We keep being asked by people in small old houses for somewhere to write letters that doesn't look like an office. I'd like us to offer a bureau cabinet: a small writing place on legs, with drawers, and a cupboard above. It should pass for dark country furniture of about 1750. Think 20 a year, made to order, costing us no more than £2,400 each to build.

Closed up, it has to fit a bit of wall 660 mm wide, stand out no more than 400 mm and stay under 1,800 mm high. It'll often stand over a skirting board 20 mm thick. Two people should be able to lift it, so 32 kg at most, and for tight stairs it must come apart with hand tools into lumps no more than 800 mm long. Opened, it needs flat room for an A4 sheet placed upright (297 mm), a spot beside the paper for a cup or small lamp with a 100 mm base, and drawers that take A4 flat. Letters and small valuables must lock away, all with one key. I'd also like a mirror that shows someone sitting at it their head and shoulders, say 450 mm across.

People will lean on it: allow 200 N on the front edge of the writing surface and 50 N on a cupboard shelf. Some of these homes have children, so a 150 N haul on any drawer must neither break it nor bring it over. And the rooms are damp in summer and dry in winter; nothing may split or jam because of that.

**Design reasoning**

## What the brief comes down to

The hard pair is a 297 mm sheet lying flat and a closed depth of 400 mm. Three other cases shape the rest:

- 200 N on the front edge of the writing surface, well ahead of the feet.
- 150 N on a drawer pull. On the large drawers the highest pull is 746 above the floor, so that is 112 Nm of tipping.
- The seasons. I allow 1.5 % of movement across the grain of quarter-sawn oak, about 4 mm on a board 281 deep.

## Choosing the layout

| Question | Taken | Weighed against it | Why the other loses |
|---|---|---|---|
| Writing surface | Sloping flap (the fall) that opens forward | Fixed table top | 297 for the sheet + 117 for the letter fittings and back = 414, over the limit |
| Support of the fall | Two sliding oak arms (lopers) | Brass stays | Fixed to the sides 100 above the hinges and, because of the slope, 110 behind them, and to the fall 140 out, each stay would pull about 320 N on its screws |
| Body | Three tiers, screwed and bolted together | One tall case | 1,633 long on the stairs; the limit is 800 |
| Visible case | Solid oak | Plywood | Plies would show on the slopes and moulded edges |
| Rear legs | Straight, 32 square | Curved like the front pair | Two more carved legs against a wall, paid for out of the £2,400 |

The stand holds one large drawer, the bureau another. The cupboard is only 130 deep, plus its door. Open, the flat surface runs 333 from the small drawers to the fall's front edge.

## Holding up the fall

The fall turns 133° and lands on the lopers, which draw out 140 and keep 118 inside the case. A load at its edge acts 167 from the hinge pin, and the loper tips stand 140 from it: 200 × 167/140 = 239 N, or 120 N each. The tips stand 142 beyond the case, so each loper bends with 17 Nm. Its 14 × 17 section with rounded corners has a modulus of about 620 mm³, giving 27 MPa. If a corner load puts everything on one loper, it sees 55 MPa. Oak breaks at about 90.

The fall is 15 thick. It is weakest at its lock recess, where 102 mm of full-thickness wood remains: 200 × 433/4 over 102 × 15²/6 is about 6 MPa.

## Letting oak move

In the bureau the grain runs up the sides and along the boards, so the case changes depth as one. It is screwed to the stand at the back. Two M5 bolts 241 ahead of the back panel hold the front down; the bureau moves 241 × 1.5 % = 3.6 there, and the slots in the stand's top give 4 each way.

Four places still lack room. The plywood partitions and the loper bearers have 1.5 behind them, where the case shrinks 256 × 1.5 % = 3.8. The bureau's bottom has 2 before the front waist moulding and swells 4. The cup's slide has 2 of play, but swells 1.8 while the slot in the bureau's side shifts 1.1 across it. The roof skin, glued to both former and back, ties sides that move 1.8. Before release the first two must be cut shorter, the slot widened and the roof glued at one end only.

The stand's side aprons and back rail are 156 high, across the grain of the legs. Each is glued at its upper tenon only. The lower one floats 1.5 each way on two pegs.

## Keeping it on its feet

I estimate 28 kg, centred about 190 behind the front toes: 28 × 9.81 × 0.19 = 52 Nm. The 200 N on the fall acts 137 ahead of the toes, 27 Nm, so on a level floor it stands. The drawer is another matter: open to its stops, the bureau's carries its 1.5 kg 227 forward, which takes 3 Nm off the 52, and 49/0.746 = 66 N tips it. A wider foot would spoil both depth and looks, so two webbing straps tie it to the wall at 1,391 up. Straight out from the wall they must hold (112 − 49)/1.39 = 45 N between them, or (171 − 45)/1.39 = 91 N if the haul is on the cupboard's small drawers, 1,140 up, where the open door takes 7 Nm off the 52. But the straps run out sideways, 200 long and only about 20 off the wall, so each then carries 91/2 × 200/20 = 455 N. They are rated at 600 N each. On a bare wall they need about 1 mm of slack to reach that angle. Webbing bridges the gap that a skirting leaves.

## Mirror, cup and drawers

The mirror fills the cupboard door, 296 × 527 in sight. A mirror shows twice its own width, so between the bevels, 270 apart, a sitter sees 540 across. The glass stands dry between cork strips with 2 mm round it, so the shrinking frame doesn't pinch it.

For the cup, a slide 120 wide draws 140 out of the right side. It keeps 110 inside, under the bureau's bottom.

The large drawers have three pulls, each a brass post, a flat drop and a star plate; the small ones have screw-in knobs. At 150 N the 3.5 mm of wood behind the post's hole sees 150/(π × 6.1 × 3.5) = 2.2 MPa in shear. The four 4 mm pegs at the drawer's front corners see 3 MPa, counting nothing for glue.

Unstopped, a drawer hauled hard would come right out, so each has stops that can be undone by hand. Behind the front apron, two brass turn buttons stand 4 above its top edge, under the stand drawer's bottom, and catch the drawer's back after 261. Two loose brass pins, 6 thick, flush in the writing surface and 330 apart, clear of the paper, stop the bureau drawer's back after 227. One through the shelf above stops each small drawer after 75. The pins lift out; the bureau drawer's are pushed up from inside it. At 150 N a small drawer's pin bends at 35 MPa and presses on its shelf with 20. When the stand drawer is dry and droops, its back rises about 1.5 at the buttons. If one button then takes the whole haul, it bends at 130 MPa, where half-hard brass yields above 200, and presses on the drawer's back with 13, enough to dent it.

## Pieces at 20 a year

| Pieces | Material | Process | What it asks of the shape |
|---|---|---|---|
| Front legs | Oak | CNC-routed from four sides | Mortises cut while square; gentle curves down to a 23 mm ankle |
| Rear legs, aprons, rails, door frame | Oak | Sawn, routed | Tenons 6 thick in 18 mm rails; 2.5 mm inside corners |
| Sides, boards, shelves, fall, lopers, drawers | Oak, edge-joined where wide | Sawn, routed | Housings 3 to 5 deep |
| Backs, stand's top, partitions, arch former, drawer bottoms, mirror backing | Oak-faced plywood | Sawn, routed | Stock thicknesses |
| Roof skin | Oak-faced plies, 4 mm | Pressed over a form | One plain curve, radius 194 |
| Curved cornice and mirror head | Oak leaves | Glued over a form, then profiled | Leaves thin enough to bend dry |
| Straight mouldings | Oak | Profiled, mitred | No undercuts |
| Star plates, escutcheons, drops | Brass C260 | Laser-cut | Flat |
| Pull posts | Brass C360 | Turned, slotted, cross-drilled | Fits 12.7 bar |

Sixty pulls a year don't repay casting patterns, so the drops are flat. The wood is stained dark and oiled; glue faces stay bare.

Bought: mirror, hinges, two locks with one key, knobs, straps, cork, foam, dowels, stop pins and fasteners.

## Putting it together

1. Glue the stand's two ends, join them with the rails and drive the pegs. Fit runners, top, waist mouldings and slide.
2. Glue the bureau round its boards, fit the lopers, then top and back. Drop it inside the waist, screw it from behind and bolt it through the drawer opening.
3. Glue the cupboard, then its arch, roof and cornice. Four screws in the outer pigeonholes hold it down. Bolt on the straps.
4. Slide in the drawers, drop in their stop pins and, from below, screw the stand drawer's two buttons behind the apron. Hang fall and door, drive the hinge pins and rivet their tails over: a loose pin could be drawn from outside, past the lock.
5. In the house, screw the straps to the wall.

## Check against the brief

| Target | Verdict |
|---|---|
| 660 × 400 × 1,800 closed | Met: 596 × 349 × 1,633; 363 from the wall over a 20 mm skirting. The straps, swung out level, just fill the 660 |
| 32 kg | Estimated 28; to be weighed |
| Lumps up to 800 | Met: the longest is 696 |
| A4 upright | 333 long, but a 5 mm gap crosses it: flat only with a blotter, which isn't in the model yet |
| Cup, 100 base | Met: 120 × 140, but 127 below the writing surface; on the surface itself a centred sheet leaves (448 − 210)/2 = 119 each side |
| A4 in the drawers | Met: 360 × 238 and 442 × 263 inside |
| Locked with one key | Met: one key secures bureau and cupboard, and the riveted hinge pins can't be drawn from outside; the two large drawers don't lock |
| Mirror, 450 across | Met: 540 |
| 200 N on the edge | Holds by sum; to be tested |
| 50 N on a shelf | Met: 50 × 378/4 over 108 × 6²/6 = 7.3 MPa at the worst divider groove, in the middle of the lower shelf, against oak's 90 |
| 150 N on a drawer | The large drawers hold by sum, only with the straps fixed; loose, the cabinet tips at about 66 N, or 40 N on the cupboard's small drawers with the door open. To be tested, with the small drawers' knob screws and all the drawer stops |
| Damp and dry rooms | Missed by sum until partitions, bearers, bottom, slide's slot and roof are changed as above; then to be tested through a year |
| £2,400 | Not costed; materials, bought parts and hours must be priced before release. Straight rear legs, flat drops and hidden plywood serve it |
| Dark country look of about 1750 | Stained oak, curved front legs and brass serve it; the buyer has yet to judge it, with 125 of black strap showing each side |

These stay open until the buyer, who hasn't answered yet, says whether they will do:

- The writing surface is 803 high, some 50 above a usual table, and the fall reaches only 135 past the stand's frame. It wants a higher chair and gives little knee room.
- A 5 mm gap crosses the surface at the hinge line, so a sheet needs a blotter under it.
- I expect the fall's edge to sink about 5 mm under 200 N.
## To settle before release

- The partitions, loper bearers, bureau's bottom, slide's slot and roof must be changed as set out under "Letting oak move", and the whole build priced.
- On a sloping floor, an unstrapped cabinet can tip under 200 N on the fall. Our fitters must therefore fix the straps, with screws to suit the wall, before anyone uses it; their visit has to be costed.

design.py (build123d, millimetres) builds the pieces and their assembly, and ends with product, the parts list, where each made piece names the folder of its shop programs. Part 1 of 2:

FILE: design.py
"""Oak bureau cabinet on stand: a stand with a drawer, a slant-front bureau and a domed cupboard with a mirror door."""
import math
from collections import namedtuple

from build123d import *


# Joinery. In a profile, a third number is the radius of the arc that ends at that point: + convex, - hollow.
BOARD, BACK, SHELF, DIVIDER = 18, 9, 9, 6  # thicknesses
FIT, PLAY, GAP = 0.1, 0.5, 1  # a side: glue line, running fit, round doors and drawers
HEADROOM = 1.5  # over the large drawers, which swell in summer
CORNER = 2.5  # radius of routed inside corners
TENON_T, TENON_L = 6, 18
HOUSING, DIVIDER_HOUSING, NOTCH = 5, 3, 10  # depths, and the notch that hides a housing's stopped end
DOWEL_D, DOWEL_L, SHORT_DOWEL, DOWEL_IN, PEG_D, PEG_L = 6, 30, 25, 12, 4, 20
STOP_HOLE = 5.8  # crushes the flutes of a stop dowel, which is driven dry so that it can be drawn again
FLOAT = 1.5  # room each way for oak that moves across its grain
OVER = 50  # run-out of open cuts

# Stand
STAND_W, STAND_D, STAND_H = 540, 315, 650
POST, REAR_LEG = 38, 32
APRON_Z, SILL_Z, RAIL_Z = 494, 547, 633
WIDE_TENONS, FRONT_TENONS = [(503, 557), (585, STAND_H)], [(503, 539), (RAIL_Z, STAND_H)]  # of side aprons and back rail; of front apron and top rail
STAND_TENON_L, MITRE = 23, 3.5  # the wide rails' tenons meet in the rear legs, and are mitred
STAND_PEGS, PEG_SKIN = (515, 525), 3  # heights of a leg's two lowest pegs, which are driven from inside and stop short of its face
PEG_IN, PEG_PITCH = 9, 20  # from a tenon's shoulder, and up to a wide rail's second peg
FRONT_SPAN, BACK_SPAN, SIDE_SPAN = STAND_W - 2 * POST, STAND_W - 2 * REAR_LEG, STAND_D - POST - REAR_LEG
SIDE_MID = -REAR_LEG - SIDE_SPAN / 2
# Cabriole sections: height, outer and inner faces from the post's corner, radius of three corners, and of the toe if it isn't the arris
FOOT_ROWS = [(8, 1.5, 30.5, 14, 14), (12, -1.5, 33.5, 16, 9), (16, -2.5, 35.5, 16, 5), (20, 0.5, 37, 14, 3), (25, 6, 38, 11), (33, 11, 38.5, 8), (45, 13, 38.5, 6), (65, 13.5, 36.5, 5)]
SHANK_ROWS = [(100, 11, 34, 4), (150, 5, 29, 4), (220, -4, 22, 4), (290, -13, 15, 4), (360, -22, 9, 4), (415, -27, 6, 4), (450, -28, 6.5, 4)]
KNEE_ROWS = [(470, -27.5, 11, 4), (483, -26, 20, 4), (492, -23.5, 34, 3), (501, -19.5, 46, 3), (510, -13, 52, 3), (516, -7, 54, 3), (520, -2, 55, 3)]
ARRIS, PAD_D, PAD_AT = 2.5, 28, 16
EAR = [(0, 0), (15, 14, 18), (15, 26), (0, 26)]
FRONT_SCALLOPS = [(0, 37), (23, 23, -30), (35, 23), (80, 12, 25), (121, 2, -22), (146, 2), (195, 0, -24.6)]
SIDE_SCALLOPS = [(0, 17), (45, 12, 25), (93, 0, -25)]
BEAD_Z, BEAD = 535, [(0, 0), (11, 0), (11, 3), (9, 5, 2), (7, 5), (5, 3, 2), (4, 3), (2, 5, 2), (0, 3, 2)]
RUNNER_W, KICKER_W, RUNNER_T, GUIDE_H = 44, 56, STAND_H - RAIL_Z, 12
STAND_TOP_T, TOP_SCREW_X, TOP_SCREW_PITCH = 22, 210, 170
WAIST = [(GAP, 0), (34, 0), (34, 5), (32, 5), (24, 13, 8), (23, 13), (23, 15), (13, 15), (13, 29), (10, 32, 3), (7, 32), (3, 36, -4), (3, 38), (GAP, 38)]
WAIST_W, PLINTH = 34, 13

# Bureau; heights from its foot
DESK_W, DESK_D = STAND_W - 2 * WAIST_W, STAND_D - WAIST_W
DESK_SIDE, DESK_FLOOR, WRITING_T, FACE, FACE_LAP = 12, 12, 15, 16, 4
FLOOR_Z, WRITING_Z, DESK_SIDE_H, DESK_H = 39, 153, 279, 287
DESK_IN, DESK_OPENING = DESK_W - 2 * DESK_SIDE, 382
TOP_D, TOP_ROUND = 168, 6
DESK_SCREWS = (-160, 0, 160)  # from behind, through the back into the stand's top
DESK_BOLTS = [(x, -250) for x in (-160, 160)]  # hold the front down, through bottom, cleat and the stand's top
BOLT_D, BOLT_L, BOLT_HEAD, BOLT_CLEAR, BOLT_SLIP = 5, 50, 11.2, 5.5, 4  # ISO 10642; the slip each way lets the bureau shrink and swell
BOLT_WASHER, LOCK_NUT = (15, 5.3, 1.2), (8, 6.2)  # ISO 7093 and ISO 7040, M5
CLEAT_L, CLEAT_W, CLEAT_T = 380, 40, FLOOR_Z - DESK_FLOOR - STAND_TOP_T
SLIDE_L, SLIDE_W, SLIDE_T, SLIDE_Y, SLIDE_Z = 250, 120, 10, -144, 21  # candle slide behind the side knob
SLIDE_STROKE, SLIDE_STOP_AT = 140, 230
LOPER_W, LOPER_H, LOPER_L, LOPER_PROUD, EASE = 14, 17, 260, 2, 3
STROKE, STOP_AT, STOP_IN, BEARER = 140, 240, 10, LOPER_W + 2 * PLAY
LOPER_X, LOPER_Z = (DESK_IN - BEARER) / 2, WRITING_Z - WRITING_T - PLAY - LOPER_H / 2
PARTITION_T, INSIDE_D = (DESK_IN - DESK_OPENING) / 2 - BEARER, DESK_D - FACE - BACK - FLOAT
PARTITIONS = [side * (DESK_OPENING + PARTITION_T) / 2 for side in (-1, 1)]
SLOPE, FALL_W, FALL_T = 47, 470, 15
FALL_SECTION = [(3, 0), (167, 0), (167, 3.5), (157, 13.5, 10), (157, FALL_T), (11, FALL_T), (11, 13.5), (3, 5.5, 8)]
FALL_END = [(0, 0), (0, 9.5), (-4, 13.5, 4), (-4, FALL_T)]

# Cupboard; heights from its floor
CUP_W, CUP_D, CUP_SIDE, BASE_T = 410, 130, 16, 14
CUP_Z, CUP_IN, CUP_FRONT = STAND_H + DESK_H + BASE_T, CUP_W - 2 * CUP_SIDE, CUP_D + BOARD
BASE_EDGE = [(11, 0), (11, 5), (8, 8, 3), (6, 8), (2, 12, -4), (2, BASE_T)]
SPRING, ARCH_R, CORNICE_H, CORNICE_T, CORNICE_FOOT, DOME_T = 484, 165, 33, 20, 3, 4
CORNICE_SECTION = [(0, 0), (CORNICE_H, 0), (CORNICE_H, CORNICE_T), (29, CORNICE_T), (29, 18), (28, 18), (25, 15, 3), (22, 15), (7, CORNICE_FOOT, -16), (4, CORNICE_FOOT), (4, 2), (0, 2)]
MITRE_RUN = math.sqrt((ARCH_R + CORNICE_H) ** 2 - CORNICE_H ** 2) - ARCH_R
DOME_R = ARCH_R + CORNICE_H - DOME_T
DOME_FOOT = math.degrees(math.asin(CORNICE_H / DOME_R))
CUP_DOWEL_X, CUP_DOWELS = (CUP_W - CUP_SIDE) / 2, (-35, -105)
RETURN_NAIL, RETURN_NAIL_L = (-13, 5.5), 13  # from the back, and from the cornice's lower edge
STRAP_HOLES, STRAP_L, STRAP_W, STRAP_T, STRAP_EYES = [(x, 440) for x in (-120, 120)], 200, 20, 1.5, (4.5, 5.5)  # straps to the wall, against tipping
STRAP_WASHER, NUT_AF, NUT_H = (12, 4.3, 1), 7, 3.2  # ISO 7093 and ISO 4032, M4
BASE_SCREWS = [(x, y) for x in (-140, 140) for y in (-40, -105)]  # in the outer pigeonholes, where a screwdriver stands

# Pigeonholes and small drawers
FITTING_D, BAY_H, PIGEON_H = 108, 40, 160
BAY_W = (CUP_IN - 2 * DIVIDER) / 3
CUP_BAYS = [side * (BAY_W + DIVIDER) / 2 for side in (-1, 1)]
DESK_DRAWERS = (-125, 125)
DESK_BAYS = [x + edge for x in DESK_DRAWERS for edge in CUP_BAYS]
CUP_PIGEONS, DESK_PIGEONS = ([i * inside / 4 for i in (-1, 0, 1)] for inside in (CUP_IN, DESK_IN))
CUP_SHELVES, DESK_SHELF = (PIGEON_H, PIGEON_H + SHELF + BAY_H), WRITING_Z + BAY_H
DESK_PIGEON_H = DESK_H - BOARD - DESK_SHELF - SHELF

# Door; heights from its lower edge
STILE, RAIL, DOOR_H = 43, 44, SPRING - 2 * GAP
DOOR_R = CUP_W / 2 - STILE
DOOR_TENON, ARCH_RELIEF, ARCH_LIP = (7, 30), 3, 4
HEAD_R, HEAD_DROP, OVERHANG, MOULDING_W = 107, 4, 14, 20
SIGHT_X, SIGHT_LOW, SIGHT_HIGH, HEAD_Z = DOOR_R - OVERHANG, RAIL + OVERHANG, DOOR_H - RAIL - OVERHANG, DOOR_H - HEAD_DROP
MOULDING = [(0, 0), (MOULDING_W, 0), (MOULDING_W, 3), (18, 3), (16, 5, -2), (15, 5), (11, 9, 4), (7, 5, 4), (5, 5), (3, 3, -2), (0, 3)]
GLASS_T, BEVEL_W, BEVEL_T, GLASS_PROUD, GLASS_GAP = 4, 25, 1.5, 0.7, 2
GLASS_RELIEF, BACKING_T, CUSHION, SETTING_L, SETTING_W = 8, 6, 20, 25, BOARD
CUSHION_T = BOARD - BACKING_T - GLASS_T + GLASS_PROUD  # foam of 12, as squeezed between glass and backing
BUTTON_L, BUTTON_W, BUTTON_EDGE = 24, 8, 9  # turn buttons, and their screws from the frame's inner edge
STILE_BUTTONS = (DOOR_H / 4, 3 * DOOR_H / 4)

# Drawers
Drawer = namedtuple("Drawer", "width height depth front back side lap floor panel pulls")
STAND_DRAWER = Drawer(FRONT_SPAN - 2 * GAP, RAIL_Z - SILL_Z - HEADROOM, STAND_D - BOARD, BOARD, 16, 10, 12, 6, (190, 32.5, 27), (-123, 123))
DESK_DRAWER = Drawer(DESK_OPENING - 2 * GAP, WRITING_Z - BOARD - FLOOR_Z - HEADROOM, DESK_D - BACK, BOARD, 16, 10, 12, 6, (152, 36, 29), (0,))
SMALL_DRAWER = Drawer(BAY_W - 2 * PLAY, BAY_H - GAP, FITTING_D, 11, 11, 7, 7, 4, None, ())
GROOVE_Z, PEG_EDGE, PULL_RISE = 5, 22, 10
STOP_PIN_D, STOP_HEAD_D, STOP_HEAD_H, STOP_EDGE = 6, 10, 2, 8  # loose pins that stop the bureau's and the small drawers, and how far they stand behind a drawer's front
STOP_PIN_X, STOP_PIN_L, SMALL_STOP_L = (-165, 165), 26, 18  # two stops on each large drawer, clear of the paper
STOP_BUTTON_Z = GROOVE_Z - GAP + BUTTON_W / 2 - BUTTON_L  # pivots of the stand drawer's turn buttons, from its lower edge
PANEL_STEPS, PANEL_OVOLO = [(0, 1), (5, 5.5), (9, 7)], 4  # inset and depth of each step
PANEL_DEPTH, FRONT_ROUND = PANEL_STEPS[-1][1], 1.5
FACE_PEG_D, FACE_PEG_L, FACE_PEG_INSET = 3, 10, 3  # three pegs show above the panel, and three below

# Brasswork; turned profiles are (radius, length from the inner end)
STAR_R, STAR_ROOT, STAR_T, ESCUTCHEON_T = 13, 8.5, 1.21, 0.91
ESCUTCHEON = [(0, -19), (4.5, -12, 9), (9, -10, -5), (8, 10, -24), (4.5, 12, -5), (0, 19, 9)]
KEYHOLE, KEY_RISE, NAIL_AT, NAIL_D, NAIL_L = [(0, -9), (3, -9), (1.6, 1.5), (0, 7, 3)], 4, 13.5, 1.2, 6
SPIGOT_D, SPIGOT_L, PIVOT, PIN_D, SLOT_W, SLOT_Z = 6, 8, 15, 1.5, 4.3, 11.5
POST_THREAD = (3, 2.5, 7, 9)  # M3, its core, and their depths
WASHER_D, WASHER_BORE, WASHER_T = 9, 3.2, 0.8  # wide enough to bear on the wood round the spigot's hole
PULL_POST = [(2.6, 0), (SPIGOT_D / 2, 0.4), (SPIGOT_D / 2, SPIGOT_L), (6, SPIGOT_L), (6, 8.5), (4.5, SLOT_Z, 7), (4.5, 15.5), (2.8, 20, 7)]
DROP = [(0, 0), (3, 1.5, -5), (8, 4.5, 4), (5.5, 5.5, 2), (4.5, 6.5, -1.5), (2.2, 14, 9), (3, 15.5), (2, 17, 2), (2, 24), (0, 25.5, 2.1)]  # half of the fishtail
DROP_T, DROP_EYE, DROP_HOLE = 3.42, 23, PIN_D + 2 * FIT
KNOB = [(4, 0), (2.2, 5.5, 5), (2.2, 7), (5, 12, -7), (5, 12.8), (4.2, 13.5)]
SMALL_KNOB = [(2.5, 0), (2.5, 1), (1.6, 3, -5), (1.6, 4), (3.5, 6, -2), (3.5, 7.5), (2.8, 8.5)]
KNOB_SHANK, SMALL_SHANK = (4, 20), (2.5, 8)  # wood-screw shanks
HINGE_L, KNUCKLE, LEAF_T, HINGE_PIN, HINGE_OUT, HINGE_PITCH = 25, 4, 1.5, 2, 2.2, 14
HINGE_RIVET = 2  # the pin's tail, which is riveted over
DOOR_LEAF, FALL_LEAF, LEAF_EDGE, NEAR_SCREW = 16, 36.5, 6, 13  # leaf widths from the pin, and where their screws stand
DOOR_HOLES, FALL_HOLES = ([(leaf - LEAF_EDGE, side * HINGE_PITCH / 2) for side in (-1, 1)] for leaf in (DOOR_LEAF, FALL_LEAF))
FALL_HOLES += [(NEAR_SCREW, 0)]
DOOR_HINGES, FALL_HINGES = (79, DOOR_H - 79), (-204, 204)
DOOR_KEY, FALL_KEY = (-178, 243), 127
Lock = namedtuple("Lock", "backset thick bolt tip screws")  # from the key's pin and the plate: case, bolt's faces, its tip when drawn back
DOOR_LOCK = Lock(10, 10, (5.5, 8.5), 10, [(-6, y) for y in (-17, 17)])
FALL_LOCK = Lock(35, 8, (1.5, 3.5), 27, [(x, y) for x in (-6, 22) for y in (-17, 17)])
LOCK_TAIL, LOCK_PLATE, LOCK_CASE, THROW, BOLT_W, BOLT_ROOM = 14, 44, 24, 7, 12, 18
LINK_AT, LINK_L, LINK_W, LINK_T, LINK_TONGUE, LINK_EYE, LINK_SCREWS = 159, 34, 18, 2, 7, (1.4, 4.4), (15, 27)  # the fall lock's keeper
LINK_Y = (LINK_AT - (DESK_H - BOARD - WRITING_Z) * math.sin(math.radians(SLOPE))) / math.cos(math.radians(SLOPE)) - DESK_D - HINGE_OUT
KEY_SLOT, NAIL_PILOT = (16, 6), 0.9
PILOT, PILOT_L, CLEAR, HEAD = 1.8, 11, 2.7, 5  # for wood screws 2.5 x 12
BIG_PILOT, BIG_PILOT_L, BIG_CLEAR, BIG_HEAD, M3_CLEAR = 2.8, 13, 4.2, 8, 3.4  # for wood screws 4, and the pulls' screws

X, Y, Z = Vector(1, 0, 0), Vector(0, 1, 0), Vector(0, 0, 1)
PLANES = {"x": (Plane.YZ, X), "y": (Plane.XZ, Y), "z": (Plane.XY, Z)}
CUT, KEEP = Mode.SUBTRACT, Mode.INTERSECT


def about(size, mid=0):
    return mid - size / 2, mid + size / 2


def shifted(points, u=0, v=0):
    return [(p[0] + u, p[1] + v, *p[2:]) for p in points]


def both_sides(half):
    """The profile, and then its mirror image from the other end."""
    return half + [(-p[0], p[1], *q[2:]) for p, q in zip(half[::-1], [(), *half[::-1]])]


def outline(points, plane=Plane.XY):
    """A face within an anticlockwise profile of lines and arcs."""
    with BuildSketch(plane) as sketch:
        with BuildLine():
            for a, b in zip(points, points[1:] + points[:1]):
                if a[:2] != b[:2]:
                    RadiusArc(a[:2], b[:2], -b[2]) if len(b) > 2 else Line(a[:2], b[:2])
        make_face()
    return sketch.sketch


def prism(points, axis, span, mode=Mode.ADD):
    plane, way = PLANES[axis]
    extrude(outline(points, plane).moved(Pos(way * span[0])), span[1] - span[0], dir=way, mode=mode)


def block(xs, ys, zs, mode=Mode.ADD):
    prism([(xs[0], ys[0]), (xs[1], ys[0]), (xs[1], ys[1]), (xs[0], ys[1])], "z", zs, mode)


def pocket(axis, xs, ys, zs, radius=CORNER, mode=CUT):
    """A routed recess: its corners are round about the cutter's axis."""
    with BuildPart() as room:
        block(xs, ys, zs)
        fillet(room.edges().filter_by(Axis((0, 0, 0), PLANES[axis][1])), radius)
    add(room.part, mode=mode)


def drill(at, way, d, depth, sink=0):
    with Locations(Plane(at, z_dir=-way)):
        CounterSinkHole(d / 2, sink / 2, depth, 90) if sink else Hole(d / 2, depth)


def turned(profile):
    revolve(outline([(0, profile[0][1]), *profile, (0, profile[-1][1])], Plane.XZ), Axis.Z)


def round_corners(part, axis, near, radius=CORNER):
    """Rounds the edges along an axis that lie nearest to some points."""
    edges = part.edges().filter_by(Axis((0, 0, 0), PLANES[axis][1]))
    fillet([edges.sort_by_distance(p)[0] for p in near], radius)


def handed(part, hand):
    return part if hand > 0 else mirror(part, Plane.YZ)


def tenons(span, heights):
    """Cuts tenons on both ends of a rail, which lies along x with its face at y = 0."""
    edges = [-OVER, *(z for pair in heights for z in pair), heights[-1][1] + OVER]
    for xs in ((span / 2, span / 2 + OVER), (-span / 2 - OVER, -span / 2)):
        for ys in ((0, (BOARD - TENON_T) / 2), ((BOARD + TENON_T) / 2, BOARD)):
            block(xs, ys, (edges[0], edges[-1]), CUT)
        for zs in zip(edges[::2], edges[1::2]):
            pocket("y", xs, (0, BOARD), zs)


def mortise(axis, face, zs, deep=TENON_L, eased=True):
    """Its square ends bear on the tenon's edges: the cutter runs out sideways there. Its mouth is eased where the tenon has a round root."""
    (plane, way), mid = PLANES[axis], (BOARD / 2, sum(zs) / 2)
    width, length, run_out = TENON_T + 2 * FIT, zs[1] - zs[0] + 2 * FIT, 2 * CORNER + FIT
    with BuildSketch(plane) as socket, Locations(mid):
        RectangleRounded(width, length, CORNER)
        with GridLocations(0, length - run_out, 1, 2):
            RectangleRounded(width + 2 * CORNER, run_out, CORNER)
    with BuildSketch(plane) as mouth, Locations(mid):
        RectangleRounded(width, length + 2 * run_out, CORNER)
    for cut, depth in [(socket, deep)] + [(mouth, CORNER)] * eased:
        extrude(cut.sketch.moved(Pos(way * face)), depth + PLAY, dir=-way, mode=CUT)


def fitting_housing(axis, deep, wide):
    """A stopped housing for a shelf or divider, open to the back."""
    xs, zs = (deep, wide) if axis == "x" else (wide, deep)
    pocket(axis, xs, (-BACK - FITTING_D + NOTCH - 2 * CORNER, OVER), zs)


def divider_housings(places, z):
    for x in places:
        fitting_housing("z", about(2 * DIVIDER_HOUSING, z), about(DIVIDER + 2 * FIT, x))


def mitred(profile, length, start, end):
    """A moulding along x from 0, profile in y and z; each end is square (0) or mitred longer (1) or shorter (-1) toward +y."""
    with BuildPart() as part:
        prism(profile, "x", (-OVER, length + OVER))
        wide = max(p[0] for p in profile) + 1
        prism([(start, -1), (length - end, -1), (length + end * wide, wide), (-start * wide, wide)], "z", (0, OVER), KEEP)
    return part.part


# Stand

def leg_section(z, a, b, r, toe=ARRIS):
    return outline([(b - r, a), (b, a + r, r), (b, b - r), (b - r, b, r), (a + r, b), (a, b - r, r), (a, a + toe), (a + toe, a, toe)], Plane.XY.offset(z))


def leg_pegs(size, wide):
    """Where each of a leg's pegs ends, and the way it came from."""
    return [(way * PEG_SKIN + across * (size - PEG_IN) + Z * (z + i * PEG_PITCH), way)
            for axis, way, across, z in zip("yx", (X, Y), (Y, X), STAND_PEGS) for i in range(1 + (axis in wide))]


def leg_joints(size, wide):
    """The faces named in wide take a wide rail; any other takes the front apron and the top rail."""
    for axis in "xy":
        lower, upper = WIDE_TENONS if axis in wide else FRONT_TENONS
        mortise(axis, size, lower, STAND_TENON_L)
        mortise(axis, size, (upper[0], STAND_H + OVER), STAND_TENON_L, eased=axis in wide)
    for end, way in leg_pegs(size, wide):
        drill(end + way * (size - PEG_SKIN), -way, DOWEL_D + FIT, size - PEG_SKIN)


def make_front_leg(wide):
    """Left and right differ in their joints only: the side apron enters the left leg along y, the right one along x."""
    with BuildPart() as leg:
        loft([leg_section(*row) for row in FOOT_ROWS + SHANK_ROWS + KNEE_ROWS])
        block((-OVER, POST), (-OVER, POST), (0, STAND_H), KEEP)
        block((0, POST), (0, POST), (KNEE_ROWS[-3][0], STAND_H))
        with Locations((PAD_AT, PAD_AT, 0)):
            Cylinder(PAD_D / 2, FOOT_ROWS[0][0], align=(Align.CENTER, Align.CENTER, Align.MIN))
        leg_joints(POST, wide)
    return leg.part


def make_ear(hand):
    """Carries the curve of the knee onto the apron."""
    with BuildPart() as ear:
        with BuildSketch(Plane.YZ):
            with BuildLine():
                knee = Spline([(a, z - APRON_Z) for z, a, _, _ in KNEE_ROWS[1:]])
                Polyline(knee @ 1, (0, (knee @ 1).Y), (0, (knee @ 0).Y), knee @ 0)
            make_face()
        extrude(amount=OVER)
        prism(EAR, "y", (-OVER, 0), KEEP)
    return handed(ear.part, hand)


def make_rear_leg():
    with BuildPart() as leg:
        block((0, REAR_LEG), (0, REAR_LEG), (0, STAND_H))
        leg_joints(REAR_LEG, "xy")
    return leg.part

def stand_rail(span, low, high, scallops=((0, 0),), cusps=()):
    with BuildPart() as rail:
        prism(both_sides([*scallops, (span / 2 + STAND_TENON_L, 0), (span / 2 + STAND_TENON_L, high - low)]), "y", (0, BOARD))
        if cusps:
            round_corners(rail, "y", [(x, 0, z) for x, z in cusps])
        wide = (low, high) == (APRON_Z, STAND_H)
        heights = [(a - low, b - low) for a, b in (WIDE_TENONS if wide else FRONT_TENONS) if low <= a < high]
        if wide:  # glued at its top tenon only; the lower one floats dry on its two pegs
            heights[0] = (heights[0][0] + FLOAT, heights[0][1] - FLOAT)
        tenons(span, heights)
        if wide:
            end, cheek = span / 2 + STAND_TENON_L, (BOARD + TENON_T) / 2
            for side in (-1, 1):
                prism([(side * (end - MITRE), cheek), (side * end, cheek - MITRE), (side * end, cheek)], "z", (0, high - low), CUT)
        if low == APRON_Z:
            for x, z in zip(about(span + 2 * PEG_IN), STAND_PEGS[::-1]):
                for i in range(1 + wide):
                    pocket("y", about(DOWEL_D + FIT, x), (0, BOARD), about(DOWEL_D + 2 * FLOAT, z + i * PEG_PITCH - low), DOWEL_D / 2)
    return rail.part


def make_front_apron():
    x, z = FRONT_SCALLOPS[2]
    rail = stand_rail(FRONT_SPAN, APRON_Z, SILL_Z, FRONT_SCALLOPS, [FRONT_SCALLOPS[0], (x, z), (-x, z)])
    with BuildPart() as apron:
        add(rail)
        for x in STOP_PIN_X:  # for the buttons that stop the drawer
            drill((x, BOARD, SILL_Z - APRON_Z + STOP_BUTTON_Z), -Y, PILOT, PILOT_L)
    return apron.part

def make_side_apron():
    return stand_rail(SIDE_SPAN, APRON_Z, STAND_H, SIDE_SCALLOPS, SIDE_SCALLOPS[:1])


def make_top_rail():
    return stand_rail(FRONT_SPAN, RAIL_Z, STAND_H)


def make_back_rail():
    return stand_rail(BACK_SPAN, APRON_Z, STAND_H)


def make_bead():
    with BuildPart() as bead:
        prism(BEAD, "x", about(STAND_W))
    return bead.part


def make_runner():
    with BuildPart() as runner:
        block(about(SIDE_SPAN), (0, RUNNER_W), (-RUNNER_T, GUIDE_H))
        block(about(SIDE_SPAN), (POST - BOARD, RUNNER_W), (0, GUIDE_H), CUT)
    return runner.part


def make_kicker():  # reaches past the legs from rail to rail
    with BuildPart() as kicker:
        block(about(STAND_D - 2 * BOARD), (0, KICKER_W), (0, RUNNER_T))
        for x in about(STAND_D):
            pocket("z", about(2 * (POST + GAP), x), (-OVER, POST - BOARD + GAP), (0, RUNNER_T))
        for x in about(TOP_SCREW_PITCH):
            drill((x, STAND_W / 2 - BOARD - TOP_SCREW_X, RUNNER_T), -Z, BIG_PILOT, BIG_PILOT_L + GAP)
    return kicker.part


TOP_SCREWS = [(side * TOP_SCREW_X, y) for side in (-1, 1) for y in about(TOP_SCREW_PITCH, -STAND_D / 2)]


def make_stand_top():  # the bureau drops over it; it guides and stops the candle slide
    with BuildPart() as top:
        block(about(DESK_IN - 2 * PLAY), (-DESK_D - GAP, -BACK), (0, STAND_TOP_T))
        tail, way = DESK_W / 2 + PLINTH - SLIDE_L, (SLIDE_Z - SLIDE_T / 2, STAND_TOP_T)
        block((tail, DESK_W), about(SLIDE_W + 2 * GAP, SLIDE_Y), way, CUT)
        pocket("z", (tail, tail + 3 * CORNER), about(SLIDE_W + 4 * CORNER, SLIDE_Y), way)
        home = tail + SLIDE_L - SLIDE_STOP_AT
        pocket("z", (home - DOWEL_D, home + SLIDE_STROKE + DOWEL_D / 2), about(DOWEL_D + 2 * (GAP + PLAY), SLIDE_Y), (0, STAND_TOP_T), DOWEL_D / 2)
        for x, y in TOP_SCREWS:
            drill((x, y, STAND_TOP_T), -Z, BIG_CLEAR, STAND_TOP_T, sink=BIG_HEAD)
        for x in DESK_SCREWS:
            drill((x, -BACK, STAND_TOP_T / 2), -Y, BIG_PILOT, BIG_PILOT_L + BACK)
        for x, y in DESK_BOLTS:
            pocket("z", about(BOLT_CLEAR, x), about(BOLT_CLEAR + 2 * BOLT_SLIP, y), (0, STAND_TOP_T))
    return top.part


def make_front_waist():
    return mitred(WAIST, DESK_W, 1, 1)


def make_left_waist():
    return mitred(WAIST, DESK_D, 1, 0)


def make_right_waist():
    with BuildPart() as waist:
        add(mitred(WAIST, DESK_D, 0, 1))
        pocket("y", about(SLIDE_W + 2 * GAP, -SLIDE_Y), (0, PLINTH), about(SLIDE_T + 2 * PLAY, SLIDE_Z), EASE + GAP + FIT)
    return waist.part


def make_candle_slide():
    with BuildPart() as slide:
        pocket("x", (-SLIDE_L, 0), about(SLIDE_W), about(SLIDE_T), EASE, Mode.ADD)
        drill((0, 0, 0), -X, PILOT, SMALL_SHANK[1] + 1)
        drill((-SLIDE_STOP_AT, 0, SLIDE_T / 2), -Z, STOP_HOLE, SLIDE_T)
    return slide.part


# Bureau: the grain runs up the sides and along the boards, so the whole case shrinks and swells as one

def make_desk_side(hand):
    with BuildPart() as side:
        pin, front, rise = -DESK_D - HINGE_OUT, FACE_LAP - DESK_D, math.tan(math.radians(SLOPE))
        foot = WRITING_Z + (front - pin) * rise - GAP  # the fall lands at the top of the slope, so its hinges don't bind
        prism([(front, 0), (0, 0), (0, DESK_SIDE_H), (pin + (DESK_SIDE_H - WRITING_Z) / rise, DESK_SIDE_H), (front, foot)], "x", (0, DESK_SIDE))
        for top, thick in ((FLOOR_Z, DESK_FLOOR), (LOPER_Z - LOPER_H / 2, BEARER), (WRITING_Z, WRITING_T)):  # housings
            block((0, HOUSING), (-DESK_D, 0), (top - thick - FIT, top + FIT), CUT)
        block((0, HOUSING), (-BACK, 0), (0, DESK_SIDE_H), CUT)
        fitting_housing("x", (0, HOUSING), (DESK_SHELF - FIT, DESK_SHELF + SHELF + FIT))
        if hand > 0:
            pocket("x", (0, DESK_SIDE), about(SLIDE_W + 2 * GAP, SLIDE_Y), (-OVER, FLOOR_Z - DESK_FLOOR))
    return handed(side.part, hand)


def make_desk_bottom():  # stands back from the waist moulding, with room to swell
    with BuildPart() as bottom:
        block(about(DESK_IN + 2 * HOUSING), (GAP - DESK_D, -BACK), (0, DESK_FLOOR))
        for x in PARTITIONS:
            pocket("z", about(PARTITION_T + 2 * FIT, x), (FACE - DESK_D - 2 * CORNER, OVER), about(2 * DIVIDER_HOUSING, DESK_FLOOR))
        for x, y in DESK_BOLTS:  # their heads lie below the drawer's way
            drill((x, y, DESK_FLOOR), -Z, BOLT_CLEAR, DESK_FLOOR, sink=BOLT_HEAD + 2 * PLAY)
    return bottom.part


def make_desk_cleat():  # glued under the bottom, along its grain; the bolts draw it onto the stand's top
    with BuildPart() as cleat:
        block(about(CLEAT_L), about(CLEAT_W, DESK_BOLTS[0][1]), (0, CLEAT_T))
        for x, y in DESK_BOLTS:
            drill((x, y, CLEAT_T), -Z, BOLT_CLEAR, CLEAT_T)
    return cleat.part


def make_desk_back():
    with BuildPart() as back:
        block(about(DESK_IN + 2 * HOUSING - 2 * FIT), (-BACK, 0), (0, DESK_SIDE_H))
        for x in DESK_SCREWS:
            drill((x, 0, STAND_TOP_T / 2), -Y, BIG_CLEAR, BACK, sink=BIG_HEAD)
    return back.part


def leaf_seat(pin, top, way):
    """Recesses and pilot holes for the fall's hinge leaves, in a face at height top."""
    for x in FALL_HINGES:
        pocket("z", about(HINGE_L + 2 * FIT, x), (pin - OVER, pin + FALL_LEAF + FIT), about(2 * LEAF_T, top))
        for out, along in FALL_HOLES:
            drill((x + along, pin + out, top), way, PILOT, PILOT_L)


def make_writing_board():
    with BuildPart() as board:
        block(about(DESK_IN + 2 * HOUSING), (FACE - DESK_D, -BACK), (0, WRITING_T))
        block(about(DESK_OPENING), (FACE - DESK_D, -BACK), (WRITING_T - BOARD, 0))  # level with the rail: keeps the drawer from tipping
        divider_housings(DESK_BAYS, WRITING_T)
        leaf_seat(-DESK_D - HINGE_OUT, WRITING_T, -Z)
        for x in STOP_PIN_X:  # the drawer's stop pins lie flush
            at = (x, DESK_DRAWER.front + STOP_EDGE - DESK_D, WRITING_T)
            drill(at, -Z, STOP_HEAD_D + 2 * FIT, STOP_HEAD_H + FIT)
            drill(at, -Z, STOP_PIN_D + 2 * FIT, BOARD)
    return board.part


def make_desk_rail():
    with BuildPart() as rail:
        block(about(DESK_OPENING), (0, FACE), (0, BOARD))
    return rail.part


def make_desk_stile(hand):
    with BuildPart() as stile:
        inner, high = DESK_OPENING / 2, WRITING_Z - FLOOR_Z
        block((0, DESK_W / 2 - inner), (0, FACE), (0, high))
        block((DESK_IN / 2 - inner, OVER), (FACE_LAP, FACE), (0, high), CUT)  # laps the side's front edge
        sill = LOPER_Z - LOPER_H / 2 - FLOOR_Z
        pocket("y", about(BEARER, LOPER_X - inner), (0, FACE), (sill, sill + LOPER_H + PLAY))
        pocket("y", (-OVER, FALL_HINGES[1] + HINGE_L / 2 + CORNER - inner), (0, FACE), (high - LEAF_T, high + OVER))
        drill((FALL_HINGES[1] - inner, NEAR_SCREW - HINGE_OUT, high - LEAF_T), -Z, PILOT, PILOT_L)
    return handed(stile.part, hand)


def make_partition():  # stands dry in its housing, glued to the stile; guides drawer and loper, and its slot stops the loper
    with BuildPart() as partition:
        block(about(PARTITION_T), (0, INSIDE_D), (-DIVIDER_HOUSING, WRITING_Z - WRITING_T - FLOOR_Z))
        home = STOP_AT - LOPER_PROUD - FACE
        pocket("x", about(PARTITION_T), (home - STROKE - DOWEL_D / 2, home + DOWEL_D / 2), about(DOWEL_D + 2 * GAP, LOPER_Z - FLOOR_Z), DOWEL_D / 2)
    return partition.part


def make_loper_bearer():  # lies dry in the side's housing, glued to the partition
    with BuildPart() as bearer:
        block((-BEARER / 2 - HOUSING, BEARER / 2), (0, INSIDE_D), about(BEARER))
    return bearer.part


def make_loper():
    with BuildPart() as loper:
        pocket("y", about(LOPER_W), (0, LOPER_L), about(LOPER_H), EASE, Mode.ADD)
        drill((0, 0, 0), Y, BIG_PILOT, KNOB_SHANK[1] + 1)
        drill((LOPER_W / 2, STOP_AT, 0), -X, STOP_HOLE, STOP_IN)  # the stop dowel is driven to the floor of it
    return loper.part


def make_desk_top():
    with BuildPart() as top:
        block(about(DESK_W), (-TOP_D, 0), (0, BOARD))
        fillet(top.edges().group_by(Axis.Z)[-1].sort_by(Axis.Y)[:3], TOP_ROUND)
        rebate = (0, DESK_SIDE_H - DESK_H + BOARD)
        for xs in ((DESK_IN / 2, DESK_W), (-DESK_W, -DESK_IN / 2)):
            block(xs, (-TOP_D, 0), rebate, CUT)
        block(about(DESK_W), (-BACK, 0), rebate, CUT)
        divider_housings(DESK_PIGEONS, 0)
        for y in LINK_SCREWS:
            drill((0, LINK_Y + y, 0), Z, PILOT, PILOT_L)
        for x, y in BASE_SCREWS:
            drill((x, y, BOARD), -Z, BIG_PILOT, BIG_PILOT_L)
    return top.part


def keyway(at, way, lock):
    """Keyhole and escutcheon pilots in a face, and the lock's pilots behind it; way is the thickness, inward."""
    up = Z if way.Y else Y
    with BuildSketch(Plane(at - up * KEY_RISE - up, x_dir=up, z_dir=way)) as slot:
        SlotOverall(*KEY_SLOT)
    extrude(slot.sketch, way.length, mode=CUT)
    for step in (-NAIL_AT, NAIL_AT):
        drill(at + up * (step - KEY_RISE), way.normalized(), NAIL_PILOT, NAIL_L)
    for along, across in lock.screws:
        drill(at + way + (Z * across - X * along if way.Y else X * across + Y * along), -way.normalized(), PILOT, PILOT_L)


def make_fall():
    """Lies on its inner face, with the hinge pin along x."""
    with BuildPart() as fall:
        prism(FALL_SECTION, "x", about(FALL_W))
        prism(both_sides(shifted(FALL_END, FALL_W / 2)), "y", (0, DESK_D), KEEP)
        leaf_seat(0, 0, Z)
        keyway(Vector(0, FALL_KEY, FALL_T), -Z * FALL_T, FALL_LOCK)
        for wide, deep in ((LOCK_PLATE, LEAF_T), (LOCK_CASE, FALL_LOCK.thick + FIT)):  # the lock lies flush with the writing face
            pocket("z", about(wide + 2 * FIT), (FALL_KEY - LOCK_TAIL - FIT, FALL_KEY + FALL_LOCK.backset + FIT), (0, deep))
    return fall.part


def shelf(inside, below, above, drawers=()):
    with BuildPart() as board:
        block(about(inside + 2 * HOUSING), (-BACK - FITTING_D, -BACK), (0, SHELF))
        for x in about(inside + OVER):
            pocket("z", about(OVER, x), about(2 * NOTCH, -BACK - FITTING_D), (0, SHELF))
        divider_housings(below, 0)
        divider_housings(above, SHELF)
        for x in drawers:  # for their stop pins
            drill((x, SMALL_DRAWER.front + STOP_EDGE - BACK - FITTING_D, SHELF), -Z, STOP_PIN_D + 2 * FIT, SHELF)
    return board.part


def make_desk_shelf():
    return shelf(DESK_IN, DESK_BAYS, DESK_PIGEONS, DESK_DRAWERS)


def make_lower_shelf():
    return shelf(CUP_IN, CUP_PIGEONS, CUP_BAYS)


def make_upper_shelf():
    return shelf(CUP_IN, CUP_BAYS, (), (2 * CUP_BAYS[0], 0, 2 * CUP_BAYS[1]))


def make_divider(height):  # stands dry in its housings and is glued to the back
    with BuildPart() as board:
        block(about(DIVIDER), (-FITTING_D, 0), (-DIVIDER_HOUSING, height + DIVIDER_HOUSING))
        for z in about(height + OVER, height / 2):
            pocket("x", about(DIVIDER), about(2 * NOTCH, -FITTING_D), about(OVER, z))
    return board.part


# Cupboard

CUP_DOWEL_PLACES = [(side * CUP_DOWEL_X, y) for side in (-1, 1) for y in CUP_DOWELS]


def make_cupboard_base():
    with BuildPart() as base:
        prism(both_sides(shifted(BASE_EDGE, CUP_W / 2)), "y", (-DESK_D, 0))
        prism(both_sides(shifted(BASE_EDGE, CUP_FRONT)), "x", about(DESK_W), KEEP)
        divider_housings(CUP_PIGEONS, BASE_T)
        for x, y in BASE_SCREWS:
            drill((x, y, BASE_T), -Z, BIG_CLEAR, BASE_T, sink=BIG_HEAD)
        for x, y in CUP_DOWEL_PLACES:
            drill((x, y, BASE_T), -Z, DOWEL_D + FIT, BASE_T)
    return base.part


def make_cupboard_side(hand):
    with BuildPart() as side:
        block((0, CUP_SIDE), (-CUP_D, 0), (0, SPRING + CORNICE_H))
        block((0, HOUSING), (-BACK, 0), (0, SPRING + CORNICE_H), CUT)  # rebate and housings
        for z in CUP_SHELVES:
            fitting_housing("x", (0, HOUSING), (z - FIT, z + SHELF + FIT))
        for y in CUP_DOWELS:
            drill((CUP_SIDE / 2, y, 0), Z, DOWEL_D + FIT, DOWEL_L - BASE_T + 1)
        drill((CUP_SIDE / 2, -CUP_D, SPRING + CORNICE_H / 2), Y, DOWEL_D + FIT, DOWEL_L - DOWEL_IN + 1)
        drill((CUP_SIDE, RETURN_NAIL[0], SPRING + RETURN_NAIL[1]), -X, NAIL_PILOT, RETURN_NAIL_L - CORNICE_FOOT + GAP)
        if hand > 0:
            for z in [z for mid in DOOR_HINGES for z in about(HINGE_PITCH, GAP + mid)]:
                drill((CUP_SIDE + HINGE_OUT - DOOR_LEAF + LEAF_EDGE, -CUP_D, z), Y, PILOT, PILOT_L)
        else:  # takes the door's bolt
            wall = DOOR_LOCK.bolt[0] - CUP_D - PLAY
            pocket("x", (0, THROW + PLAY), (wall, wall + 2 * CORNER + GAP), about(BOLT_ROOM, GAP + DOOR_KEY[1]))
    return handed(side.part, hand)


def make_cupboard_back():
    with BuildPart() as back:
        prism(both_sides([(DOME_R, 0), (DOME_R, SPRING), (0, SPRING + DOME_R, DOME_R)]), "y", (-BACK, 0))
        for x, z in STRAP_HOLES:
            drill((x, 0, z), -Y, STRAP_EYES[0], BACK)
    return back.part


def make_arch_former():
    with BuildPart() as former:
        foot = Vector(DOME_R, 0).rotate(Axis.Z, DOME_FOOT)
        prism(both_sides([(0, ARCH_R), (ARCH_R, 0, -ARCH_R), (CUP_W / 2, 0), (CUP_W / 2, CORNICE_H), (foot.X, CORNICE_H), (0, DOME_R, DOME_R)]), "y", (0, BOARD))
        relief = foot * (DOME_R + CORNER - FIT) / DOME_R
        for side in (-1, 1):
            drill((side * relief.X, BOARD, relief.Y), -Y, 2 * CORNER, BOARD)
            drill((side * CUP_DOWEL_X, BOARD, CORNICE_H / 2), -Y, DOWEL_D + FIT, DOWEL_IN)
    return former.part


def make_dome():
    with BuildPart() as dome:
        with BuildSketch(Plane.XY.rotated((0, -DOME_FOOT, 0))):
            with Locations((DOME_R, -CUP_FRONT)):
                Rectangle(DOME_T, CUP_FRONT, align=Align.MIN)
        revolve(axis=-Axis.Y, revolution_arc=180 - 2 * DOME_FOOT)
    return dome.part

def cornice_run(span):
    """A straight length of the cornice along x; it lies on its back."""
    with BuildPart() as run:
        prism(CORNICE_SECTION, "x", span)
    return run.part


def make_cornice_arch():
    with BuildPart() as arch:
        revolve(outline(shifted(CORNICE_SECTION, ARCH_R), Plane.XZ), Axis.Z, 180)
        for side in (-1, 1):
            prism([(side * ARCH_R, 0), (side * (ARCH_R + 2 * MITRE_RUN), 2 * CORNICE_H), (side * CUP_W, 0)], "z", (0, CORNICE_T), CUT)
    return arch.part


def make_cornice_shoulder(hand):
    with BuildPart() as shoulder:
        corner = CUP_W / 2 - ARCH_R
        add(cornice_run((0, corner + CORNICE_T)))
        prism([(0, 0), (MITRE_RUN, CORNICE_H), (0, CORNICE_H)], "z", (0, CORNICE_T), CUT)
        prism([(corner, 0), (corner + OVER, 0), (corner + OVER, OVER)], "y", (0, CORNICE_H), CUT)
    return handed(shoulder.part, hand)


def make_cornice_return(hand):
    """Lies across the side's grain: its front half is glued, and its tail is held by a nail, which gives."""
    with BuildPart() as moulding:
        add(cornice_run((-CUP_FRONT - CORNICE_T, 0)))
        prism([(-CUP_FRONT, 0), (-CUP_FRONT - OVER, OVER), (-CUP_FRONT - OVER, 0)], "y", (0, CORNICE_H), CUT)
        drill((*RETURN_NAIL, 0), Z, NAIL_D + 2 * FIT, CORNICE_T)
    return handed(moulding.part, hand)


# Door

def door_stile():
    """Its outer edge is at x = 0, its face at y = 0."""
    block((0, STILE), (0, BOARD), (0, DOOR_H))
    mortise("x", STILE, (RAIL - DOOR_TENON[1], RAIL - DOOR_TENON[0]))
    mortise("x", STILE, (DOOR_H - RAIL + DOOR_TENON[0], DOOR_H - RAIL + DOOR_TENON[1]))
    for z in STILE_BUTTONS:
        drill((STILE - BUTTON_EDGE, BOARD, z), -Y, PILOT, PILOT_L)


def make_lock_stile():
    with BuildPart() as stile:
        door_stile()
        keyway(Vector(CUP_W / 2 + DOOR_KEY[0], 0, DOOR_KEY[1]), Y * BOARD, DOOR_LOCK)
    return stile.part


def make_hinge_stile():
    with BuildPart() as stile:
        door_stile()
        block((0, CUP_SIDE + GAP), (BOARD - PLAY, BOARD), (0, DOOR_H), CUT)  # keeps the door from binding on the side
        for mid in DOOR_HINGES:  # both leaves are let into the door
            pocket("y", (-OVER, DOOR_LEAF - HINGE_OUT + PLAY), (BOARD - 2 * LEAF_T, BOARD), about(HINGE_L + 2 * PLAY, mid))
            for z in about(HINGE_PITCH, mid):
                drill((DOOR_LEAF - LEAF_EDGE - HINGE_OUT, BOARD - 2 * LEAF_T, z), -Y, PILOT, PILOT_L)
    return mirror(stile.part, Plane.YZ)

def make_bottom_rail():
    with BuildPart() as rail:
        block(about(2 * (DOOR_R + TENON_L)), (0, BOARD), (0, RAIL))
        tenons(2 * DOOR_R, [(RAIL - DOOR_TENON[1], RAIL - DOOR_TENON[0])])
        drill((0, BOARD, RAIL - BUTTON_EDGE), -Y, PILOT, PILOT_L)
    return rail.part


def make_arched_rail():
    with BuildPart() as rail:
        r, head, spring = HEAD_R + OVERHANG, RAIL - HEAD_DROP, RAIL + GAP
        prism(both_sides([(0, head + r), (r, head, -r), (r, 0), (DOOR_R + TENON_L, 0), (DOOR_R + TENON_L, spring), (DOOR_R, spring), (0, spring + DOOR_R, DOOR_R)]), "y", (0, BOARD))
        tenons(2 * DOOR_R, [DOOR_TENON])
        drill((0, BOARD, head + r + BUTTON_EDGE), -Y, PILOT, PILOT_L)
        with BuildSketch(Plane.XZ.offset(-ARCH_LIP)):  # lets the arch swing out under the cornice
            with BuildLine(mode=Mode.PRIVATE):
                arch = CenterArc((0, spring), DOOR_R, 0, 180)
            SlotArc(arch, 2 * ARCH_RELIEF)
        extrude(amount=-BOARD, mode=CUT)
    return rail.part


def make_bottom_moulding():
    return mitred(MOULDING, 2 * SIGHT_X, 1, 1)


def make_side_moulding():
    return mitred(MOULDING, SIGHT_HIGH - SIGHT_LOW, 1, 1)


def make_shoulder_moulding(hand):
    return mitred(MOULDING, SIGHT_X - HEAD_R, -hand, hand)


def make_head_moulding():
    with BuildPart() as head:
        leg = HEAD_Z - SIGHT_HIGH
        add(Pos(HEAD_R, 0) * Rot(0, 0, -90) * mitred(MOULDING, leg, 0, -1))
        mirror(about=Plane.YZ)
        revolve(outline(shifted(MOULDING, HEAD_R), Plane.XZ), Axis.Z, 180)
    return head.part


def sight(grow):
    """The mirror's outline, grown from the edge of its moulding."""
    x, r, high = SIGHT_X + grow, HEAD_R + grow, SIGHT_HIGH - SIGHT_LOW + grow
    return both_sides([(x, -grow), (x, high), (r, high), (r, HEAD_Z - SIGHT_LOW), (0, HEAD_Z - SIGHT_LOW + r, r)])


def make_mirror():
    """Stands dry between cork strips; foam cushions behind it keep it against the mouldings."""
    with BuildPart() as glass:
        edge = OVERHANG - GLASS_GAP
        loft([outline(sight(edge - BEVEL_W), Plane.XZ), outline(sight(edge), Plane.XZ.offset(-BEVEL_T))], ruled=True)
        prism(sight(edge), "y", (BEVEL_T, GLASS_T))
        x, z = sight(edge)[2]
        for side in (-1, 1):  # its inside corners are drilled, under the moulding
            drill((side * x, GLASS_T, z), -Y, GLASS_RELIEF, GLASS_T)
    return glass.part


def make_backing():  # flush with the door's back, behind turn buttons; the glass's cork strips keep it clear of the frame, which shrinks
    with BuildPart() as backing:
        points = sight(OVERHANG - GLASS_GAP)
        prism(points, "y", (0, BACKING_T))
        x, z = (v + (CORNER - FIT) * math.sqrt(0.5) for v in points[2])
        for side in (-1, 1):  # the cutter runs into each inside corner
            drill((side * x, 0, z), Y, 2 * CORNER, BACKING_T)
    return backing.part


# Drawers: sides are glued into rebates, and pegged on the large ones

def peg_heights(d):
    return (PEG_EDGE, d.height - PEG_EDGE) if d.panel else ()


def face_pegs(d):
    long, high, _ = d.panel
    return [(i * (long - FACE_PEG_INSET), z) for i in (-1, 0, 1) for z in about(d.height / 2 + high, d.height / 2)]


def side_length(d):
    return d.depth - d.front - d.back + 2 * d.lap


def drawer_travel(d):
    """How far a drawer opens before its stops hold it."""
    return d.depth - d.front - d.back - (LEAF_T if d == STAND_DRAWER else STOP_EDGE + STOP_PIN_D / 2)


def drawer_end(d, thick):
    block(about(d.width), (0, thick), (0, d.height))
    block(about(d.width), (thick - d.side // 2, thick), (GROOVE_Z - FIT, GROOVE_Z + d.floor + FIT), CUT)
    for side in (-1, 1):
        block(about(2 * d.side, side * d.width / 2), (thick - d.lap, thick), (0, d.height), CUT)
        for z in peg_heights(d):
            drill((side * d.width / 2, thick - d.lap / 2, z), -side * X, PEG_D + FIT, PEG_L + 1)


def make_drawer_front(d):
    with BuildPart() as front:
        drawer_end(d, d.front)
        if not d.panel:
            drill((0, 0, d.height / 2), Y, PILOT, d.front)
            return front.part
        fillet(front.faces().sort_by(Axis.Y)[0].edges(), FRONT_ROUND)
        for x, z in face_pegs(d):
            drill((x, 0, z), Y, FACE_PEG_D + FIT, FACE_PEG_L)
        long, high, end = d.panel
        for inset, depth in PANEL_STEPS:
            pocket("y", about(2 * (long - inset)), (0, depth), about(2 * (high - inset), d.height / 2))
        (_, quirk), (ovolo, ledge), (field, _) = PANEL_STEPS
        rim = front.faces().filter_by(Plane.XZ).sort_by_distance((0, quirk, d.height / 2 + high - PLAY))[0]
        fillet(rim.inner_wires()[0].edges(), PANEL_OVOLO)
        section = [(-end, 0), (0, 0), (0, quirk), (PANEL_OVOLO - ovolo, quirk), (-ovolo, quirk + PANEL_OVOLO, -PANEL_OVOLO),
                   (-ovolo, ledge), (-field, ledge), (-field, PANEL_DEPTH), (-end, PANEL_DEPTH)]
        for x in (-long, long):  # the panel's round ends
            revolve(outline(shifted(section, x + end), Plane.XY.offset(d.height / 2)), Axis((x, 0, d.height / 2), Y), mode=CUT)
        for x in d.pulls:
            drill((x, PANEL_DEPTH, d.height / 2 + PULL_RISE), Y, SPIGOT_D + FIT, SPIGOT_L - PLAY)
            drill((x, PANEL_DEPTH, d.height / 2 + PULL_RISE), Y, M3_CLEAR, d.front)
        if d == STAND_DRAWER:  # shuts clear of its turn buttons
            for x in STOP_PIN_X:
                block(about(BUTTON_W + 2 * GAP, x), (d.front - GAP, d.front), (0, GROOVE_Z), CUT)
    return front.part


def make_drawer_back(d):
    with BuildPart() as back:
        drawer_end(d, d.back)
    return back.part


def make_drawer_side(d):
    with BuildPart() as side:
        block(about(side_length(d)), (0, d.side), (0, d.height))
        block(about(d.depth), (d.side - d.side // 2, d.side), (GROOVE_Z - FIT, GROOVE_Z + d.floor + FIT), CUT)
        for x in about(side_length(d) - d.lap):
            for z in peg_heights(d):
                drill((x, 0, z), Y, PEG_D + FIT, d.side)
    return side.part


def make_drawer_bottom(d):
    with BuildPart() as bottom:
        tongue = d.side // 2 - PLAY
        block(about(d.width - 2 * (d.side - tongue)), (-tongue, d.depth - d.front - d.back + tongue), (0, d.floor))
    return bottom.part


# Brasswork

def make_star_plate():
    with BuildPart() as plate:
        points = [Vector(0, STAR_ROOT if i % 2 else STAR_R).rotate(Axis.Z, 30 * i) for i in range(12)]
        prism([(p.X, p.Y, 9) for p in points], "z", (0, STAR_T))
        drill((0, 0, STAR_T), -Z, SPIGOT_D + 2 * FIT, STAR_T)
    return plate.part


def make_escutcheon():
    with BuildPart() as plate:
        prism(both_sides(ESCUTCHEON), "z", (0, ESCUTCHEON_T))
        prism(both_sides(KEYHOLE), "z", (0, ESCUTCHEON_T), CUT)
        for y in (-NAIL_AT, NAIL_AT):
            drill((0, y, ESCUTCHEON_T), -Z, NAIL_D + 2 * FIT, ESCUTCHEON_T)
    return plate.part


def make_pull_post():
    with BuildPart() as post:
        turned(PULL_POST)
        for d, depth in zip(POST_THREAD[:2], POST_THREAD[2:]):
            drill((0, 0, 0), Z, d, depth)
        block(about(SLOT_W), about(OVER), (SLOT_Z, OVER), CUT)
        drill((0, 0, PIVOT), X, PIN_D, OVER)
    return post.part


def make_drop():
    with BuildPart() as drop:
        prism(both_sides(DROP), "z", (0, DROP_T))
        drill((0, DROP_EYE, DROP_T / 2), X, DROP_HOLE, OVER)
    return drop.part


# Bought parts

def make_rod(d, length):
    with BuildPart() as rod:
        turned([(d / 2, -length), (d / 2, 0)])
    return rod.part


def make_wood_screw(d, length):
    with BuildPart() as screw:
        turned([(0.1, -length), (d / 2, 1.2 * d - length), (d / 2, -d / 2), (d, 0)])
    return screw.part


def make_desk_bolt():
    with BuildPart() as bolt:
        turned([(BOLT_D / 2, -BOLT_L), (BOLT_D / 2, (BOLT_D - BOLT_HEAD) / 2), (BOLT_HEAD / 2, 0)])
    return bolt.part


def make_knob(profile, shank):
    d, length = shank
    with BuildPart() as knob:
        turned([(0.1, -length), (d / 2, 1.2 * d - length), (d / 2, 0), *profile])
    return knob.part


def make_sleeve(d, bore, length):
    with BuildPart() as sleeve:
        turned([(d / 2, -length), (d / 2, 0)])
        Hole(bore / 2)
    return sleeve.part


def make_pad(length, width, thick):
    with BuildPart() as pad:
        block(about(length), about(width), (0, thick))
    return pad.part


def make_strap():  # hangs from its bolt; it is swung out past the dome and screwed to the wall, with or without a skirting
    with BuildPart() as strap:
        with BuildSketch(Pos(0, STRAP_L / 2)):
            SlotCenterToCenter(STRAP_L, STRAP_W, rotation=90)
        extrude(amount=STRAP_T)
        for y, d in zip((0, STRAP_L), STRAP_EYES):
            drill((0, y, STRAP_T), -Z, d, STRAP_T)
    return strap.part


def make_nut(d, flats, height):
    with BuildPart() as nut:
        with BuildSketch():
            RegularPolygon(flats / 2, 6, major_radius=False)
        extrude(amount=height)
        Hole(d / 2)
    return nut.part


def make_turn_button():
    with BuildPart() as button:
        with BuildSketch(Pos((BUTTON_L - BUTTON_W) / 2, 0)):
            SlotOverall(BUTTON_L, BUTTON_W)
        extrude(amount=LEAF_T)
        drill((0, 0, LEAF_T), -Z, CLEAR, LEAF_T, sink=HEAD)
    return button.part


def make_headed(d, length, head_d, head_h):
    with BuildPart() as pin:
        turned([(d / 2, -length), (d / 2, 0), (head_d / 2, 0), (head_d / 2, head_h / 2), (head_d / 4, head_h)])
    return pin.part


def make_drawer_stop(length):  # hangs loose by its flat head, and lifts out by hand
    with BuildPart() as pin:
        turned([(STOP_PIN_D / 2, -length), (STOP_PIN_D / 2, 0), (STOP_HEAD_D / 2, 0), (STOP_HEAD_D / 2, STOP_HEAD_H)])
    return pin.part

def make_hinge_pin():
    """Knurled under its head, where it grips the fixed leaf; its tail is riveted over once it is in."""
    with BuildPart() as pin:
        add(make_headed(HINGE_PIN, HINGE_L + HINGE_RIVET, 3.5, 1.5))
        add(make_rod(HINGE_PIN + 0.05, HINGE_L / 5))
    return pin.part
